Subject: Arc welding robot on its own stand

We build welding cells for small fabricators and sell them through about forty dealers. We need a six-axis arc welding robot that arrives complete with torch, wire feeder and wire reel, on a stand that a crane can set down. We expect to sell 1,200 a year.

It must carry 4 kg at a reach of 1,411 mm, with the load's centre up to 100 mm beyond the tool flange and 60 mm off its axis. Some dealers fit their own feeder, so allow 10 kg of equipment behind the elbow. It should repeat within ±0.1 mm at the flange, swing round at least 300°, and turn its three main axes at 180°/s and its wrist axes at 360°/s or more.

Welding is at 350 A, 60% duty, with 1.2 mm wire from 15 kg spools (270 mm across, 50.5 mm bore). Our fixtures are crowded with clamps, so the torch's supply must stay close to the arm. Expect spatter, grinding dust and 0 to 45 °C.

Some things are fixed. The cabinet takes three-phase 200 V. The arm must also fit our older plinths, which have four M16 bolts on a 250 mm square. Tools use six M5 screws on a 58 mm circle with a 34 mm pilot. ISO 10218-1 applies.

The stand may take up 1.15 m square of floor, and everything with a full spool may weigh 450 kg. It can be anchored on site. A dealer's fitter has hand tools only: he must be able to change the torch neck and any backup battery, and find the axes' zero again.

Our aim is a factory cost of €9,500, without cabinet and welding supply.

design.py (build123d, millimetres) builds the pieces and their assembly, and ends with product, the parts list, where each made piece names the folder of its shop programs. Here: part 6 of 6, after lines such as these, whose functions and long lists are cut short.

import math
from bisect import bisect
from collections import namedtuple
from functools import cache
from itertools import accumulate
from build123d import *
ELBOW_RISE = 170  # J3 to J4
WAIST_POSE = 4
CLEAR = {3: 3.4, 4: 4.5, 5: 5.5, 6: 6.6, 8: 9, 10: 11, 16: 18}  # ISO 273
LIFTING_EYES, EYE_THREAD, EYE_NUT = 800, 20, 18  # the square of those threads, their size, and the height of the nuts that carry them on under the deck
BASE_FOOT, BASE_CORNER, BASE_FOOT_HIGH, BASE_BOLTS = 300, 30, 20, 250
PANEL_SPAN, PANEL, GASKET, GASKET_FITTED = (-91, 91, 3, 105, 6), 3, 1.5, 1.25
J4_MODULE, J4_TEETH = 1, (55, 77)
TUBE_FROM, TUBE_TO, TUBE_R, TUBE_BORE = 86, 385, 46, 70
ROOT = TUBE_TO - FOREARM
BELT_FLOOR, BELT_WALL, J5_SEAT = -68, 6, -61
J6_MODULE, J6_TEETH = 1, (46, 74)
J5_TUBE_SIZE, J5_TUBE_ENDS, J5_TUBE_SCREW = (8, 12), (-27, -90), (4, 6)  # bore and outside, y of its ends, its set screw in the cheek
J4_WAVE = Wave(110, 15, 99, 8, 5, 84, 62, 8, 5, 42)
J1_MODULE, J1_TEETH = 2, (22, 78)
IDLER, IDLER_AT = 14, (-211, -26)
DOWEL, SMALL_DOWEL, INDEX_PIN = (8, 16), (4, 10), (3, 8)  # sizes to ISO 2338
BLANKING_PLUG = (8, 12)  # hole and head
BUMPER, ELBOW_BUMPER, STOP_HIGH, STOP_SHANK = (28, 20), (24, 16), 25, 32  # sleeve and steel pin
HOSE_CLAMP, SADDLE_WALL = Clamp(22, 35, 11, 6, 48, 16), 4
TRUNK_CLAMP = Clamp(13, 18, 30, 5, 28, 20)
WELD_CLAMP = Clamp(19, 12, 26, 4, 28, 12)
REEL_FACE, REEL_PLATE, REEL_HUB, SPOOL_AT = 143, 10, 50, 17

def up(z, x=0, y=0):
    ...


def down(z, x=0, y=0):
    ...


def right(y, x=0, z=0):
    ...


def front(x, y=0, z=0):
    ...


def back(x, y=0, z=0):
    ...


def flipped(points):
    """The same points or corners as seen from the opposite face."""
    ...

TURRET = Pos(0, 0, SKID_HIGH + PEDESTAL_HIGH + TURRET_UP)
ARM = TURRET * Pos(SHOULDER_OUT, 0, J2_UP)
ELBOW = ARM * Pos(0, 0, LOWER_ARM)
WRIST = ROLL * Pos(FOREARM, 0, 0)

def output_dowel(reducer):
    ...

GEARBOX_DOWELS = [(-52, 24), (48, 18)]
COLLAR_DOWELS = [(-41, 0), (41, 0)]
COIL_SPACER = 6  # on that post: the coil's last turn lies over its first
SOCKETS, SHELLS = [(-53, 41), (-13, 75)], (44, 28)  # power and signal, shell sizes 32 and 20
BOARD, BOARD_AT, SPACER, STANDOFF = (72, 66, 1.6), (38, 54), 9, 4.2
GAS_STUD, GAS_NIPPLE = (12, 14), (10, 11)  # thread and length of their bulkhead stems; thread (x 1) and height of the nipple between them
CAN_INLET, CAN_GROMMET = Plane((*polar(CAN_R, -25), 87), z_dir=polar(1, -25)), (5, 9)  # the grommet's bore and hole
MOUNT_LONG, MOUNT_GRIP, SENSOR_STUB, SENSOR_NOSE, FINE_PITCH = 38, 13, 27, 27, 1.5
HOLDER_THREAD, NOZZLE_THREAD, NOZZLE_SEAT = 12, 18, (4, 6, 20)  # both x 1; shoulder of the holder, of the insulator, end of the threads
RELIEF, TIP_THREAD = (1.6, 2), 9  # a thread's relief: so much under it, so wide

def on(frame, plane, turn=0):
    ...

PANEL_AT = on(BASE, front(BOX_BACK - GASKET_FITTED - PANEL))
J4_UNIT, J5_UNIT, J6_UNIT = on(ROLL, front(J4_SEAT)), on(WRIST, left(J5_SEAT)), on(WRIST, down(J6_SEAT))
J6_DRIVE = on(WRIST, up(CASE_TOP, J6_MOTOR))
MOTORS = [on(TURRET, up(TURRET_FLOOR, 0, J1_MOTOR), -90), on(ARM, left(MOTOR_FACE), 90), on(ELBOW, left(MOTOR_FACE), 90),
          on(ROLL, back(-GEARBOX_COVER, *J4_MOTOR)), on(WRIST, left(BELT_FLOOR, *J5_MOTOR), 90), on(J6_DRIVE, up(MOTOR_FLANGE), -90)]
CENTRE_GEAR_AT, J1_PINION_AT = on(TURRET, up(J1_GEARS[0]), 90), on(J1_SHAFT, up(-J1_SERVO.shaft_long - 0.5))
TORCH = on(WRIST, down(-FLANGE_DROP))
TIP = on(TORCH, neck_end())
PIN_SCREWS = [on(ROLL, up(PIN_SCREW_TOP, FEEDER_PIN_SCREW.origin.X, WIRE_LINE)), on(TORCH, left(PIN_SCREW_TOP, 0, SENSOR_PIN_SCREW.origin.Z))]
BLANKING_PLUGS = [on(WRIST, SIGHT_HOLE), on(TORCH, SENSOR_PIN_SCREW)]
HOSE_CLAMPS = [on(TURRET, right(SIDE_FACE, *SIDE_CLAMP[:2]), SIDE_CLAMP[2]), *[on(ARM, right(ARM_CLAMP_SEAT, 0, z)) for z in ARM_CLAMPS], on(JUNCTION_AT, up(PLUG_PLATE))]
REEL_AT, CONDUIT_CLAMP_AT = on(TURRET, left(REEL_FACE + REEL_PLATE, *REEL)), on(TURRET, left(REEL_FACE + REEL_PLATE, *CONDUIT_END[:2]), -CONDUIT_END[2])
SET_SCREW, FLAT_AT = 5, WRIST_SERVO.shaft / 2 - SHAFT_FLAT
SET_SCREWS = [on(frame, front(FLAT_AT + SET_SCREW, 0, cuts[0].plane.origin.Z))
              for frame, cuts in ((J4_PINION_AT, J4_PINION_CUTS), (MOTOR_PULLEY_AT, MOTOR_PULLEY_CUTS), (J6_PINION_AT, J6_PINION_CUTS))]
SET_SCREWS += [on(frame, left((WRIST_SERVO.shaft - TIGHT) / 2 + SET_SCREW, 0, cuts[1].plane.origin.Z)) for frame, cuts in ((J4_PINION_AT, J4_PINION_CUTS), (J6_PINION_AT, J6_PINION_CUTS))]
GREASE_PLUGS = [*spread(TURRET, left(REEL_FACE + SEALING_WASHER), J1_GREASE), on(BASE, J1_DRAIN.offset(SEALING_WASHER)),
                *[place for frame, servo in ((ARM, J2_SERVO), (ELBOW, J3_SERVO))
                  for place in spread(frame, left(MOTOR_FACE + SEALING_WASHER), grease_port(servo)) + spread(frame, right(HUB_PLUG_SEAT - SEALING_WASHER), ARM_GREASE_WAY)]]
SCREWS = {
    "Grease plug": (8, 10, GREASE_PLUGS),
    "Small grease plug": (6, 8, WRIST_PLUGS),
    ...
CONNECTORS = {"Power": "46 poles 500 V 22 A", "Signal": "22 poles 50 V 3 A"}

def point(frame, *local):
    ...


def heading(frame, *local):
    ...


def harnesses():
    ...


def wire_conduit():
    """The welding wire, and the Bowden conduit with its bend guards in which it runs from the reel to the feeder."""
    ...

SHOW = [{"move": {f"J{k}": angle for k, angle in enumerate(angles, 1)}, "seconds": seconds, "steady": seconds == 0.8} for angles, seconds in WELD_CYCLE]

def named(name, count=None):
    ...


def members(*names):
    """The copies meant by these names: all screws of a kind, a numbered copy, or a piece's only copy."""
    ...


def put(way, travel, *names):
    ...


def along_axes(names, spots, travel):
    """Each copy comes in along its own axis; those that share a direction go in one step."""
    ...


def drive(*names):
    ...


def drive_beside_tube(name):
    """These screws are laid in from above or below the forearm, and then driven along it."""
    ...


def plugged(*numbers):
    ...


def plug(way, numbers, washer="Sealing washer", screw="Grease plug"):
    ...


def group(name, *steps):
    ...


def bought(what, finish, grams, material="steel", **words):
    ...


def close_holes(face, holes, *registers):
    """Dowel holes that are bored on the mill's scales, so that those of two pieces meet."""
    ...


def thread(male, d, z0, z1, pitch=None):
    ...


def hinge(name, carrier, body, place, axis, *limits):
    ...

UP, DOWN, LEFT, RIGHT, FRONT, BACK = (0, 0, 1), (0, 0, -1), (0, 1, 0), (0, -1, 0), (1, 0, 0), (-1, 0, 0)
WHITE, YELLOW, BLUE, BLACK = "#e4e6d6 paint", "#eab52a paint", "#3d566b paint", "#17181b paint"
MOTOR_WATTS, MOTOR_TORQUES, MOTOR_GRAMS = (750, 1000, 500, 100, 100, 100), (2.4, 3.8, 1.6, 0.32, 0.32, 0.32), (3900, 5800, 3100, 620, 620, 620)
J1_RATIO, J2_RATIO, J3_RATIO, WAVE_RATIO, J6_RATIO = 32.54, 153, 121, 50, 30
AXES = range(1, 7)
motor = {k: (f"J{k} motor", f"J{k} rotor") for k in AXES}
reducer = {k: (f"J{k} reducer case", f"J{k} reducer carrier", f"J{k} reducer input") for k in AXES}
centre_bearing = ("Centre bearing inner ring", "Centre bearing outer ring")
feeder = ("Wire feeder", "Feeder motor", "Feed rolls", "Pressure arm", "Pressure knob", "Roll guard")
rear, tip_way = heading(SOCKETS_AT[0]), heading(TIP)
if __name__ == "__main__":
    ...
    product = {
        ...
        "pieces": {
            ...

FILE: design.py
            "Nozzle insulator": bought("nozzle insulator for a 350 A torch, glass-bonded mica between brass threads, 500 C", "brass", 14, "brass",
                                       threads=[thread(False, HOLDER_THREAD, NOZZLE_SEAT[0], NOZZLE_SEAT[2], 1), thread(True, NOZZLE_THREAD, NOZZLE_SEAT[1] + RELIEF[1], NOZZLE_SEAT[2], 1)]),
            "Gas diffuser": bought("ceramic gas diffuser for a 350 A torch", "white plastic", 4, "ceramic"),
            "Contact tip": bought("contact tip M6 x 40 for 1.2 mm wire", "copper", 13, "copper", threads=[thread(True, 6, 0, -7)]),
            **{name: bought(f"stop pin {core} x {STOP_HIGH + STOP_SHANK} of tempered 42CrMo4, ground to s6, in a urethane sleeve {sleeve} x {STOP_HIGH}", "#b7a53c plastic", grams)
               for name, (sleeve, core), grams in (("Bumper", BUMPER, 150), ("Elbow bumper", ELBOW_BUMPER, 97))},
            "Stop pad": bought("urethane-faced steel stop block with two spigots, 46 x 28 x 25", "#d9d6c0 plastic", 150),
            "Hose clamp": bought(f"hinged conduit clamp {HOSE_CLAMP.bore}", "black plastic", 25, "PA6"),
            "Trunk clamp": bought(f"hinged cable clamp {TRUNK_CLAMP.bore}", "black plastic", 50, "PA6"),
            "Cable clamp": bought(f"hinged cable clamp {WELD_CLAMP.bore}, light series", "#e4e6d6 plastic", 8, "PA6"),
            "Tie mount": bought("screw-on cable tie mount M4", "white plastic", 1, "PA6"),
            "Coil spacer": bought(f"spacer sleeve {CLEAR[4]} x 8 x {COIL_SPACER}", "zinc steel", 1.6),
            "Grommet": bought("slit push-in cable grommet 32 x 20", "black rubber", 12, "rubber NBR"),
            "Cable entry": bought("split cable entry frame for a 32 mm hole, IP54, with two strain-relieving inserts", "black plastic", 35, "PA6"),
            "Blanking plug": bought("push-in blanking plug {} x {}".format(*BLANKING_PLUG), "black rubber", 0.4, "silicone"),
            "Can grommet": bought("sealing cable grommet {} x {}".format(*CAN_GROMMET), "black rubber", 0.6, "silicone"),
            **{f"{name} {part}": bought(f"round {kind} {part}, {poles}", "aluminium", weight, "aluminium", threads=[thread(part == "socket", shell + 2, start, 20, FINE_PITCH)])
               for part, kind, start, grams in (("socket", "flange", 5, (150, 70)), ("plug", "cable", 9, (260, 130))) for (name, poles), shell, weight in zip(CONNECTORS.items(), SHELLS, grams)},
            "Earth lock washer": bought("serrated lock washer DIN 6798 A 6.4", "zinc steel", 0.35), "Panel lock washer": bought("serrated lock washer DIN 6798 A 4.3", "zinc steel", 0.14),
            "Lifting nut": bought(f"hexagon nut M{EYE_THREAD} x {EYE_NUT} of weldable steel, uncoated", YELLOW, 64, "mild steel S235", threads=[thread(False, EYE_THREAD, 0, EYE_NUT)]),
            "Gas locknut": {"bought": f"ISO4035 M{GAS_STUD[0]}"}, "Reel locknut": {"bought": "ISO4035 M16"}, "Washer": {"bought": "ISO7089 M16"}, "Standoff": {"bought": f"STANDOFF M3x{PANEL + SPACER}"},
            "Dowel": bought("diamond locating pin {} p6/e8 x {}, hardened".format(*DOWEL), "steel", 5.3),
            "Diamond pin": bought("diamond locating pin {} p6/e8 x {}, hardened".format(*SMALL_DOWEL), "steel", 0.8), "Small dowel": {"bought": "ISO2338 {}x{}".format(*SMALL_DOWEL)},
            "Index pin": {"bought": "ISO2338 {}x{}".format(*INDEX_PIN)}, "Set screw": {"bought": f"ISO4026 M3x{SET_SCREW}"}, "J5 tube screw": {"bought": "ISO4026 M{}x{}".format(*J5_TUBE_SCREW)},
            "Sealing washer": bought("copper washer DIN 7603 A 8 x 12", "copper", 0.55, "copper"), "Small sealing washer": bought("copper washer DIN 7603 A 6 x 10", "copper", 0.45, "copper"),
            **{name: {"bought": f"ISO4762 M{d}x{long}", "finish": "zinc steel"} for name, (d, long, _) in SCREWS.items()},
        },
        "bodies": {
            "base": ["Base-1"],
            "turret": members("Turret", "J1 reducer case", "J1 lip seal", "J1 O ring", "Centre bearing outer ring", "Tube lip seal", "J1 motor", "Side cover", "Cable bracket", "Grommet",
                              "J2 reducer case", "J2 lip seal", "J2 O ring", "J2 motor", "Stop pad", "Hose clamp-1", "Hose seal-2", *named("Cable clamp", 3), *plugged(1, 3),
                              "J1 case screw", "J1 motor screw", "J2 case screw", "J2 motor screw", "Stop pad screw", "Side cover screw", "Cable bracket screw",
                              "Turret hose screw", "Bracket clamp screw", "Turret clamp screw", "J1 bracket", "Harness bracket screw", "Reel bracket", "Reel bracket screw", "Reel spindle", "Reel locknut",
                              "Conduit clamp", "Conduit clamp screw", "Gas regulator", "Gas cock", *named("Gas locknut", 2)),
            "reel": members("Reel hub", "Spool", "Welding wire", "Reel nut"),
            "J1 input": members("J1 reducer input", "Centre gear", "Centre bearing inner ring", "Centre gear screw"),
            "J1 rotor": members("J1 rotor", "J1 pinion", "End washer", "Pinion screw"),
            "J2 rotor": members("J2 rotor", "J2 reducer input", "J2 input screw"),
            "lower arm": members("Lower arm", "Arm cover", "J2 reducer carrier", "J3 reducer carrier", "Dowel-2", "Dowel-3", "Hose clamp-2", "Hose clamp-3", "Cable clamp-4", "Cable clamp-5",
                                 "J2 hub screw", "J3 hub screw", "Arm hose screw", "Arm clamp screw", "Arm cover screw", "Grease O ring-2", "Grease O ring-3", *plugged(4, 6),
                                 "J2 hub cover", "J3 hub cover", "Hub cover screw"),
            "elbow": members("Elbow housing", "Elbow hood", "Gearbox cover", "J3 reducer case", "J3 lip seal", "J3 O ring", "J3 motor", "J4 reducer case", "J4 lip seal", "J4 motor",
                             "Feeder bracket", "Feeder pad", *feeder, "Guide pipe", *named("Elbow bumper", 2), "Hose clamp-4", "Cable clamp-6", "Tie mount-1",
                             "Hood gasket", "Plug plate", "Hose seal", "Cable entry", "Cable entry screw", "Elbow hose screw", "Lug washer", "Terminal boot", "Torch plug-1", "Torch plug screw-1",
                             *plugged(5), *named("Small sealing washer", 2), *named("Small grease plug", 2), "Small dowel-4", "Small dowel-5",
                             "J3 case screw", "J3 motor screw", "Hood screw", "Hood clamp screw", "J4 case screw", "J4 motor screw",
                             "Gearbox cover screw", "Elbow tie screw", "Feeder bracket screw", "Feeder pad screw", "Feeder screw", "Guide pipe screw", "Lug screw"),
            "J3 rotor": members("J3 rotor", "J3 reducer input", "J3 input screw"),
            "J4 input": members("J4 reducer input", "J4 gear", "J4 gear screw"),
            "J4 rotor": members("J4 rotor", "J4 pinion", "Set screw-1", "Set screw-4"),
            "forearm": members("Forearm tube", "J4 reducer carrier", "J4 cable tube", "J4 tube O ring", "J4 flange", "Wrist arm", "Belt cover", "Motor plate", "J5 motor", "Belt", "Idler stud", "J5 reducer case",
                               "Diamond pin-1", *named("Small dowel", 3), "Tie mount-2", "Tie mount-3", "J4 flange screw", "Forearm screw", "Collar screw", "J5 case screw", "J5 motor screw",
                               "Motor plate screw", "Wrist tie screw", "Coil spacer", "Coil tie screw", "Belt cover screw", "Harness bracket", "Wrist bracket screw", "Blanking plug-1",
                               "Torch cable bush", "Bush screw"),
            "J5 input": members("J5 reducer input", "J5 pulley"),
            "J5 rotor": members("J5 rotor", "Motor pulley", "Set screw-2"),
            "idler": members("Idler roller"),
            "wrist": members("Wrist housing", "J5 reducer carrier", "J5 cable tube", "Diamond pin-2", "J6 reducer case", "J6 motor", "J6 motor flange", "Motor can", "Can lid", "Coil disc", "Can grommet", "J6 lip seal",
                             "Flange lip seal", "Small grease plug-3", "Small grease plug-4", "Small sealing washer-3", "Small sealing washer-4",
                             "Cheek screw", "Motor flange screw", "J6 motor screw", "Can screw", "J6 case screw", "J6 O ring", "Guide bush", "J5 tube screw",
                             "Sensor swivel", "Torch plug-2", "Torch plug screw-2"),  # the slip ring's stator: the torch cable holds it, and J6 turns the sensor round it
            "J6 input": members("J6 reducer input", "J6 gear", "J6 gear screw"),
            "J6 rotor": members("J6 rotor", "J6 pinion", "Set screw-3", "Set screw-5"),
            "flange": members("Tool flange", "J6 reducer carrier", "Cable guide", "J6 tube O ring", "Tool flange screw", "Diamond pin-3", "Small dowel-6", "Small dowel-7", "Torch mount", "Torch screw",
                              "Shock sensor", "Sensor screw", "Blanking plug-2", "Torch neck", "Neck liner", "Neck sleeve", "Neck collar", "Index pin", "Neck O ring",
                              "Neck nut", "Nut cover", "Tip holder", "Nozzle insulator", "Gas diffuser", "Nozzle", "Contact tip"),
        },
        "joins": [
            # MAG fillet and butt welds; skid and pedestal are painted after them
            *[[piece, "Deck-1", "weld"] for piece in named("Skid rail", 4) + named("Cross rail", 2) + named("Lifting nut", 4)],
            *[[f"Skid rail-{k + 1}", f"Skid rail-{(k + 1) % 4 + 1}", "weld"] for k in range(4)],
            *[[cross, rail, "weld"] for cross in named("Cross rail", 2) for rail in ("Skid rail-2", "Skid rail-4")],
            *[[f"Foot plate-{k + 1}", f"Skid rail-{(k - before) % 4 + 1}", "weld"] for k in range(4) for before in (0, 1)],
            *[[sole, pad, "glue"] for sole, pad in zip(named("Foot sole", 4), named("Foot plate", 4))],
            ["Pedestal column-1", "Pedestal foot-1", "weld"], ["Pedestal top-1", "Pedestal column-1", "weld"],
            ["Neck collar-1", "Torch neck-1", "press"],  # and pinned; without heat the copper stays hard
            ["Nut cover-1", "Neck nut-1", "press"], ["Guide bush-1", "Wrist housing-1", "snap"], ["Hose seal-1", "Hose clamp-4", "glue"], ["Hose seal-2", "Hose clamp-1", "glue"],
            ["Can lid-1", "Motor can-1", "glue"], ["Coil disc-1", "J5 cable tube-1", "weld"], ["Guide pipe-1", "Wire feeder-1", "press"],
            ["Bumper-1", "Base-1", "press"], *[[pin, "Elbow housing-1", "press"] for pin in named("Elbow bumper", 2)],
            *[[standoff, "Connector panel-1", "press"] for standoff in named("Standoff", 4)],  # self-clinching
            # Seals, grommet and dowels are drawn at their seats' sizes; their interference is their own oversize as sold
            *[[*members(*pair), "press"] for pair in (
                ("J1 lip seal", "J1 reducer case"), ("J2 lip seal", "J2 reducer case"), ("J3 lip seal", "J3 reducer case"), ("Tube lip seal", "Turret"), ("J4 lip seal", "Gearbox cover"),
                ("J6 lip seal", "Wrist housing"), ("Flange lip seal", "J6 reducer case"), ("Grommet", "Turret"), ("Centre bearing inner ring", "Centre gear"),
                ("J5 pulley", "J5 reducer input"), ("Can grommet", "Motor can"), ("Terminal boot", "Wire feeder"), ("Index pin", "Neck collar"), ("Index pin", "Torch neck"),
                *zip(named("Blanking plug", 2), ("Belt cover", "Shock sensor")),
                *zip(named("Dowel", 3), [reducer[k][1] for k in (1, 2, 3)]),
                *zip(named("Diamond pin", 3), ("J4 flange", "Wrist housing", "Tool flange")),
                *zip(named("Small dowel", 7), ("J4 flange", "Forearm tube", "Forearm tube", "Elbow housing", "Elbow housing", "Tool flange", "Shock sensor")))],
        ],
        # The ranges are the controller's limits. Bumpers stand beyond them, at J1 171 each way from the base's axis, J2 -92 and 157, J3 -82 and 92; the wrist has none.
        "joints": [
            hinge("J1", "base", "turret", TURRET, UP, -170 - WAIST_POSE, 170 - WAIST_POSE),
            hinge("J2", "turret", "lower arm", ARM, LEFT, -90, 155),
            hinge("J3", "lower arm", "elbow", ELBOW, RIGHT, -80, 90),
            hinge("J4", "elbow", "forearm", J4_UNIT, FRONT, -155, 155),
            hinge("J5", "forearm", "wrist", WRIST, RIGHT, -45, 225),
            hinge("J6", "wrist", "flange", J6_UNIT, DOWN, -205, 205),
            *[hinge(f"J{k} rotor", carrier, f"J{k} rotor", MOTORS[k - 1], axis)
              for k, carrier, axis in zip(AXES, ("turret", "turret", "elbow", "elbow", "forearm", "wrist"), (UP, LEFT, RIGHT, FRONT, RIGHT, DOWN))],
            hinge("J1 input", "turret", "J1 input", CENTRE_GEAR_AT, UP), hinge("J4 input", "elbow", "J4 input", J4_UNIT, FRONT), hinge("J5 input", "forearm", "J5 input", J5_UNIT, RIGHT),
            hinge("idler", "forearm", "idler", on(WRIST, right(BELT_FLOOR - 10, *IDLER_AT)), RIGHT), hinge("J6 input", "wrist", "J6 input", J6_UNIT, DOWN),
            {**hinge("reel", "turret", "reel", on(REEL_AT, up(SPOOL_AT)), LEFT), "holds_by": ["Reel spindle-1", "Reel hub-1"]},
        ],
        "couples": [
            *[{"follows": follows, "drive": driver, "ratio": ratio, "between": members(reducer[k][2], reducer[k][1]), "unit": True} for k, follows, driver, ratio in (
                (1, "J1 input", "J1", -J1_RATIO), (2, "J2 rotor", "J2", J2_RATIO), (3, "J3 rotor", "J3", -J3_RATIO), (4, "J4 input", "J4", -WAVE_RATIO), (5, "J5 input", "J5", -WAVE_RATIO),
                (6, "J6 input", "J6", -J6_RATIO))],
            {"follows": "J1 rotor", "drive": "J1 input", "ratio": -J1_TEETH[1] / J1_TEETH[0], "between": ["J1 pinion-1", "Centre gear-1"]},
            {"follows": "J4 rotor", "drive": "J4 input", "ratio": -J4_TEETH[1] / J4_TEETH[0], "between": ["J4 pinion-1", "J4 gear-1"]},
            {"follows": "J5 rotor", "drive": "J5 input", "between": ["Motor pulley-1", "J5 pulley-1"], "belt": "Belt-1"},
            {"follows": "idler", "drive": "J5 input", "between": ["Idler roller-1", "J5 pulley-1"], "belt": "Belt-1", "crossed": True},
            {"follows": "J6 rotor", "drive": "J6 input", "ratio": -J6_TEETH[1] / J6_TEETH[0], "between": ["J6 pinion-1", "J6 gear-1"]},
        ],
        "drives": [{"joint": f"J{k}", "by": members(*motor[k]), "rated": rated, "peak": peak, "speed": speed, "brake": True}
                   for k, (rated, peak, speed) in zip(AXES, ((220, 660, 210), (412, 1020, 190), (150, 410, 210), (15.5, 46, 420), (15.5, 34, 420), (10.5, 27, 600)))],
        "tools": [{"on": "Tool flange-1", "at": point(TORCH), "payload_kg": 4}],
        "order": [
            group("skid", ["Deck"], put(DOWN, 30, *named("Lifting nut", 4)), put(DOWN, 130, "Skid rail-1", "Skid rail-3"), put(DOWN, 130, "Skid rail-2", "Skid rail-4"), put(DOWN, 130, *named("Cross rail", 2)),
                  put(DOWN, 30, *named("Foot plate", 4)), put(DOWN, 10, *named("Foot sole", 4))),
            {"put": ["@skid"]},
            group("pedestal", ["Pedestal foot"], put(UP, 20, "Pedestal column"), put(UP, 20, "Pedestal top")),
            put(UP, 20, "@pedestal"), put(FRONT, 60, "Washer-1", "Washer-4"), put(BACK, 60, "Washer-2", "Washer-3"), *drive("Pedestal bolt"),

            group("waist", ["Turret"], put(DOWN, 80, "Tube lip seal"),
                  group("J1 reducer", reducer[1], put(DOWN, 12, "Dowel-1"), put(DOWN, 20, "J1 lip seal"), put(UP, 35, "J1 O ring"), put(UP, 10, "Centre gear"), *drive("Centre gear screw"), put(UP, 15, *centre_bearing)),
                  put(DOWN, 70, "@J1 reducer"), *drive("J1 case screw"), group("J1 tube", ["J1 cable tube"], put(UP, 115, "J1 tube O ring")), put(DOWN, 120, "@J1 tube"),
                  group("base casting", ["Base"], put(UP, 35, "Bumper"), put(UP, 10, "Grease O ring-1"), *plug(heading(GREASE_PLUGS[1]), (2,))),
                  put(DOWN, 70, "@base casting"), *drive("J1 carrier screw"), put(DOWN, 12, "Cellar plate"), *drive("Cellar screw")),
            put(UP, 20, "@waist"), put(UP, 20, *named("Washer", 7)[4:]), put(UP, 50, *named("Base bolt", 3)),
            *[{"put": [copy], "path": [[0, 0, 50], [120, -120, 0]]} for copy in ("Washer-8", "Base bolt-4")],  # under the turret's overhang
            group("J1 drive", motor[1], put(DOWN, 40, "J1 pinion"), put(DOWN, 10, "End washer"), *drive("Pinion screw")), put(UP, 60, "@J1 drive"), *drive("J1 motor screw"),
            group("J2 reducer", reducer[2][:2], put(RIGHT, 20, "J2 lip seal"), put(LEFT, 45, "J2 O ring"), put(RIGHT, 12, "Dowel-2")), put(RIGHT, 100, "@J2 reducer"), *drive("J2 case screw"),
            group("J2 drive", motor[2], put(RIGHT, 40, "J2 reducer input"), *drive("J2 input screw")),
            put(LEFT, 100, "@J2 drive"), *drive("J2 motor screw"), *plug(LEFT, (1, 3)),
            group("gas shelf", ["Cable bracket"], group("gas set", ["Gas regulator"], put(FRONT, 10, "Gas cock")), put(UP, 20, "@gas set"), put(DOWN, 12, *named("Gas locknut", 2))),
            put(RIGHT, 30, "Stop pad"), put(RIGHT, 30, "@gas shelf"), *drive("Stop pad screw", "Cable bracket screw"),
            {"put": ["J1 bracket-1"], "path": [[-22, 0, -3], [0, -140, 0]]}, *drive("Harness bracket screw"),
            group("lower arm", ["Lower arm"], put(LEFT, 10, "Grease O ring-2", "Grease O ring-3"), *plug(RIGHT, (4, 6))), put(RIGHT, 30, "@lower arm"), *drive("J2 hub screw"),
            group("elbow", ["Elbow housing"],
                  group("J3 reducer", reducer[3][:2], put(RIGHT, 20, "J3 lip seal"), put(LEFT, 45, "J3 O ring"), put(RIGHT, 12, "Dowel-3")), put(RIGHT, 100, "@J3 reducer"), *drive("J3 case screw"),
                  group("J3 drive", motor[3], put(RIGHT, 40, "J3 reducer input"), *drive("J3 input screw")),
                  put(LEFT, 100, "@J3 drive"), *drive("J3 motor screw"), *plug(LEFT, (5,)), put(RIGHT, 35, *named("Elbow bumper", 2)), *plug(LEFT, (2,), "Small sealing washer", "Small grease plug"),
                  put(FRONT, 70, *reducer[4]), *drive("J4 case screw"), put(BACK, 25, "J4 gear"), *drive("J4 gear screw"),
                  group("J4 drive", ["Gearbox cover"], put(FRONT, 12, "J4 lip seal"), put(BACK, 25, *motor[4]), *drive("J4 motor screw"), put(FRONT, 20, "J4 pinion"),
                        put(heading(SET_SCREWS[0]), 8, "Set screw-1"), put(heading(SET_SCREWS[3]), 8, "Set screw-4"), *plug(BACK, (1,), "Small sealing washer", "Small grease plug")),
                  put(BACK, 10, "Small dowel-4", "Small dowel-5"), put(BACK, 25, "@J4 drive"), *drive("Gearbox cover screw"),
                  group("J4 tube", ["J4 cable tube"], put(BACK, 95, "J4 tube O ring")), put(FRONT, 100, "@J4 tube"),
                  group("roll flange", ["J4 flange"], put(BACK, 10, "Diamond pin-1"), put(FRONT, 10, "Small dowel-1")), put(FRONT, 15, "@roll flange"), *drive("J4 flange screw")),
            put(LEFT, 40, "@elbow"), *drive("J3 hub screw"), put(RIGHT, 70, "J2 hub cover", "J3 hub cover"), *drive("Hub cover screw"),
            group("forearm tube", ["Forearm tube"], put(FRONT, 10, "Small dowel-2", "Small dowel-3")), put(FRONT, 15, "@forearm tube"), *drive_beside_tube("Forearm screw"),
            group("wrist arm", ["Wrist arm"], put(LEFT, 50, *reducer[5]), *drive("J5 case screw"), put(BACK, 10, "Harness bracket"), *drive("Wrist bracket screw"),
                  group("J5 drive", ["Motor plate"], put(LEFT, 25, *motor[5]), *drive("J5 motor screw"), put(RIGHT, 20, "Motor pulley"), put(heading(SET_SCREWS[1]), 8, "Set screw-2")),
                  put(RIGHT, 110, "@J5 drive"), *drive("Motor plate screw"), put(RIGHT, 25, "Belt"), put(RIGHT, 15, "J5 pulley"), put(RIGHT, 30, "Idler stud", "Idler roller"),
                  put(RIGHT, 10, "Coil spacer"), put(RIGHT, 20, "Tie mount-2", "Tie mount-3"), *drive("Wrist tie screw", "Coil tie screw"),
                  group("wrist", ["Wrist housing"], put(RIGHT, 12, "Diamond pin-2"), put(DOWN, 40, "J6 lip seal"), put(DOWN, 15, "J6 O ring"),
                        group("J6 reducer", reducer[6], put(DOWN, 10, "Flange lip seal"), put(UP, 10, "J6 gear"), *drive("J6 gear screw")),
                        put(DOWN, 35, "@J6 reducer"), *drive("J6 case screw"),
                        group("J6 tube", ["Cable guide"], put(UP, 45, "J6 tube O ring")), put(DOWN, 50, "@J6 tube"),
                        group("tool flange", ["Tool flange"], put(UP, 10, "Diamond pin-3"), put(DOWN, 10, "Small dowel-6")), put(DOWN, 12, "@tool flange"), *drive("Tool flange screw"), put(UP, 10, "Guide bush"),
                        group("J6 drive", ["J6 motor flange"], put(UP, 25, *motor[6]), *drive("J6 motor screw"), put(DOWN, 20, "J6 pinion"), put(FRONT, 30, "Set screw-3"), put(LEFT, 30, "Set screw-5")),
                        put(UP, 30, "@J6 drive"), *drive("Motor flange screw"), *plug(LEFT, (3, 4), "Small sealing washer", "Small grease plug"),
                        group("can", ["Motor can"], put(UP, 10, "Can lid"), put(heading(on(J6_DRIVE, CAN_INLET)), 8, "Can grommet")), put(UP, 120, "@can"), *drive("Can screw")),
                  put(LEFT, 30, "@wrist"), *drive("Cheek screw"),
                  group("J5 tube", ["J5 cable tube"], put(RIGHT, 10, "Coil disc")), put(RIGHT, 65, "@J5 tube"), put(BACK, 28, "J5 tube screw")),
            put(FRONT, 110, "@wrist arm"), *drive_beside_tube("Collar screw"),
            group("feeder shelf", ["Feeder bracket"], put(UP, 10, "Feeder pad"), put(DOWN, 10, "Tie mount-1"), *drive("Feeder pad screw", "Elbow tie screw")),
            put(BACK, 15, "@feeder shelf"), *drive("Feeder bracket screw"),
            put(RIGHT, 10, "Hood gasket"), group("feeder", feeder, put(FRONT, 15, "Guide pipe"), *drive("Guide pipe screw")), put(BACK, 150, "@feeder"),
            {"put": ["Feeder screw-1"], "path": [[0, 0, 18], [0, 12, 0], [0, 0, 120]]}, put(UP, 18, "Feeder screw-2", "Feeder screw-3"),
            # The arm's harness is in now. The trunk clamp is closed on it outside the base's window, and goes in on its bracket.
            put(LEFT, 20, "Grommet"), put(BACK, 15, "Cable entry"), *drive("Cable entry screw"), put(RIGHT, 10, "Plug plate"),
            put(RIGHT, 70, *named("Hose clamp", 4)), *drive("Turret hose screw", "Arm hose screw", "Elbow hose screw"), put(DOWN, 12, "Hose seal-1"), put(heading(HOSE_CLAMPS[0], 0, 1, 0), 12, "Hose seal-2"),
            group("trunk holder", ["Trunk bracket"], put(DOWN, 10, "Trunk clamp"), *drive("Trunk clamp screw")), put(rear, 110, "@trunk holder"), *drive("Trunk bracket screw"),
            group("panel", ["Connector panel"], put(rear, 15, *named("Standoff", 4)), put(rear, 15, "Power socket", "Signal socket"), *drive("Socket screw"),
                  put(heading(PANEL_AT), 10, "Panel lock washer"), *drive("Panel earth screw"), put(heading(PANEL_AT), 10, "Encoder board"), *drive("Board screw")),
            put(rear, 10, "Panel gasket"), put(rear, 45, "@panel"), *drive("Panel screw"),
            put(RIGHT, 25, "Belt cover"), *drive("Belt cover screw"), put(RIGHT, 65, "Elbow hood"), *drive("Hood screw"),
            put(RIGHT, 15, "Arm cover"), *drive("Arm cover screw"), put(RIGHT, 70, "Side cover"), *drive("Side cover screw"),
            put(UP, 10, "Lug washer"), *drive("Lug screw"), put(UP, 25, "Terminal boot"),
            put(RIGHT, 15, *named("Cable clamp", 6)), *drive("Bracket clamp screw", "Turret clamp screw", "Arm clamp screw", "Hood clamp screw"),
            group("torch base", ["Shock sensor", "Sensor swivel"], put(UP, 10, "Small dowel-7"), put(UP, 20, "Torch mount"), *drive("Sensor screw")),
            put(DOWN, 15, "@torch base"), *drive("Torch screw"),
            # The torch cable goes in from the wrist, through the forearm to the feeder.
            {"put": ["Torch plug-1"], "path": [[300, 0, 0], [0, 2, 20], [280, 0, 0], [0, 0, 100]]}, put(UP, 105, "Torch plug-2"), *along_axes(named("Torch plug screw", 2), PIN_SCREWS, 20),
            put(FRONT, 90, "Torch cable bush"), put(UP, 12, "Bush screw"), *along_axes(named("Blanking plug", 2), BLANKING_PLUGS, 8),
            group("neck", ["Torch neck"], {"put": ["Neck sleeve-1"], "along": "Torch neck-1"},
                  group("hand nut", ["Neck nut"], put(DOWN, 22, "Nut cover")), put(UP, 40, "@hand nut"),
                  put(UP, 30, "Neck collar"), {**put(BACK, 10, "Index pin"), "aside": {name: [0, 0, -10] for name in members("Neck nut", "Nut cover")}}, put(UP, 10, "Neck O ring"),
                  put(tip_way, 15, "Tip holder"), put(tip_way, 40, "Nozzle insulator"), put(tip_way, 20, "Gas diffuser"), put(tip_way, 10, "Contact tip"), put(tip_way, 75, "Nozzle"),
                  {"put": ["Neck liner-1"], "in_place": "threaded"}),
            put(DOWN, 25, "@neck"), put(rear, 15, "Power plug", "Signal plug"), put(UP, 10, *named("Earth lock washer", 2)), *drive("Earth screw"),
            put(LEFT, 20, "Reel bracket"), *drive("Reel bracket screw"), put(LEFT, 20, "Conduit clamp"), *drive("Conduit clamp screw"), put(LEFT, 25, "Reel spindle", "Reel hub"), put(RIGHT, 12, "Reel locknut"),
            put(LEFT, 140, "Spool", "Welding wire"), put(LEFT, 30, "Reel nut"),
        ],
        "tolerances": {"Elbow housing": close_holes(back(0, 0, ELBOW_RISE), flipped(GEARBOX_DOWELS)), "Gearbox cover": close_holes(front(0), GEARBOX_DOWELS),
                       "Forearm tube": close_holes(front(TUBE_TO), COLLAR_DOWELS), "Wrist arm": close_holes(back(ROOT), COLLAR_DOWELS),
                       "J4 flange": close_holes(down(2), output_dowel(J4_WAVE), [0, J4_WAVE.output / 2, 1.2])},
        "harnesses": harnesses(),
        "cables": wire_conduit(),
        "show": SHOW,
        "spec": {"grams": 404000, "volts": 200, "watts": sum(MOTOR_WATTS), "mates": [["Base-1", f"holes {BASE_BOLTS}"], ["Tool flange-1", "PCD 58"]],
                 "flows": [{"of": "shielding gas", "bar": 0.2, "in": point(TORCH, 0, 0, 2), "out": point(TIP, 5, 0, 66), "bore": 1.5}]},
        "carries": [{"on": ["Tool flange-1"], "newtons": 40}, {"on": ["Feeder bracket-1"], "newtons": 100}],
    }
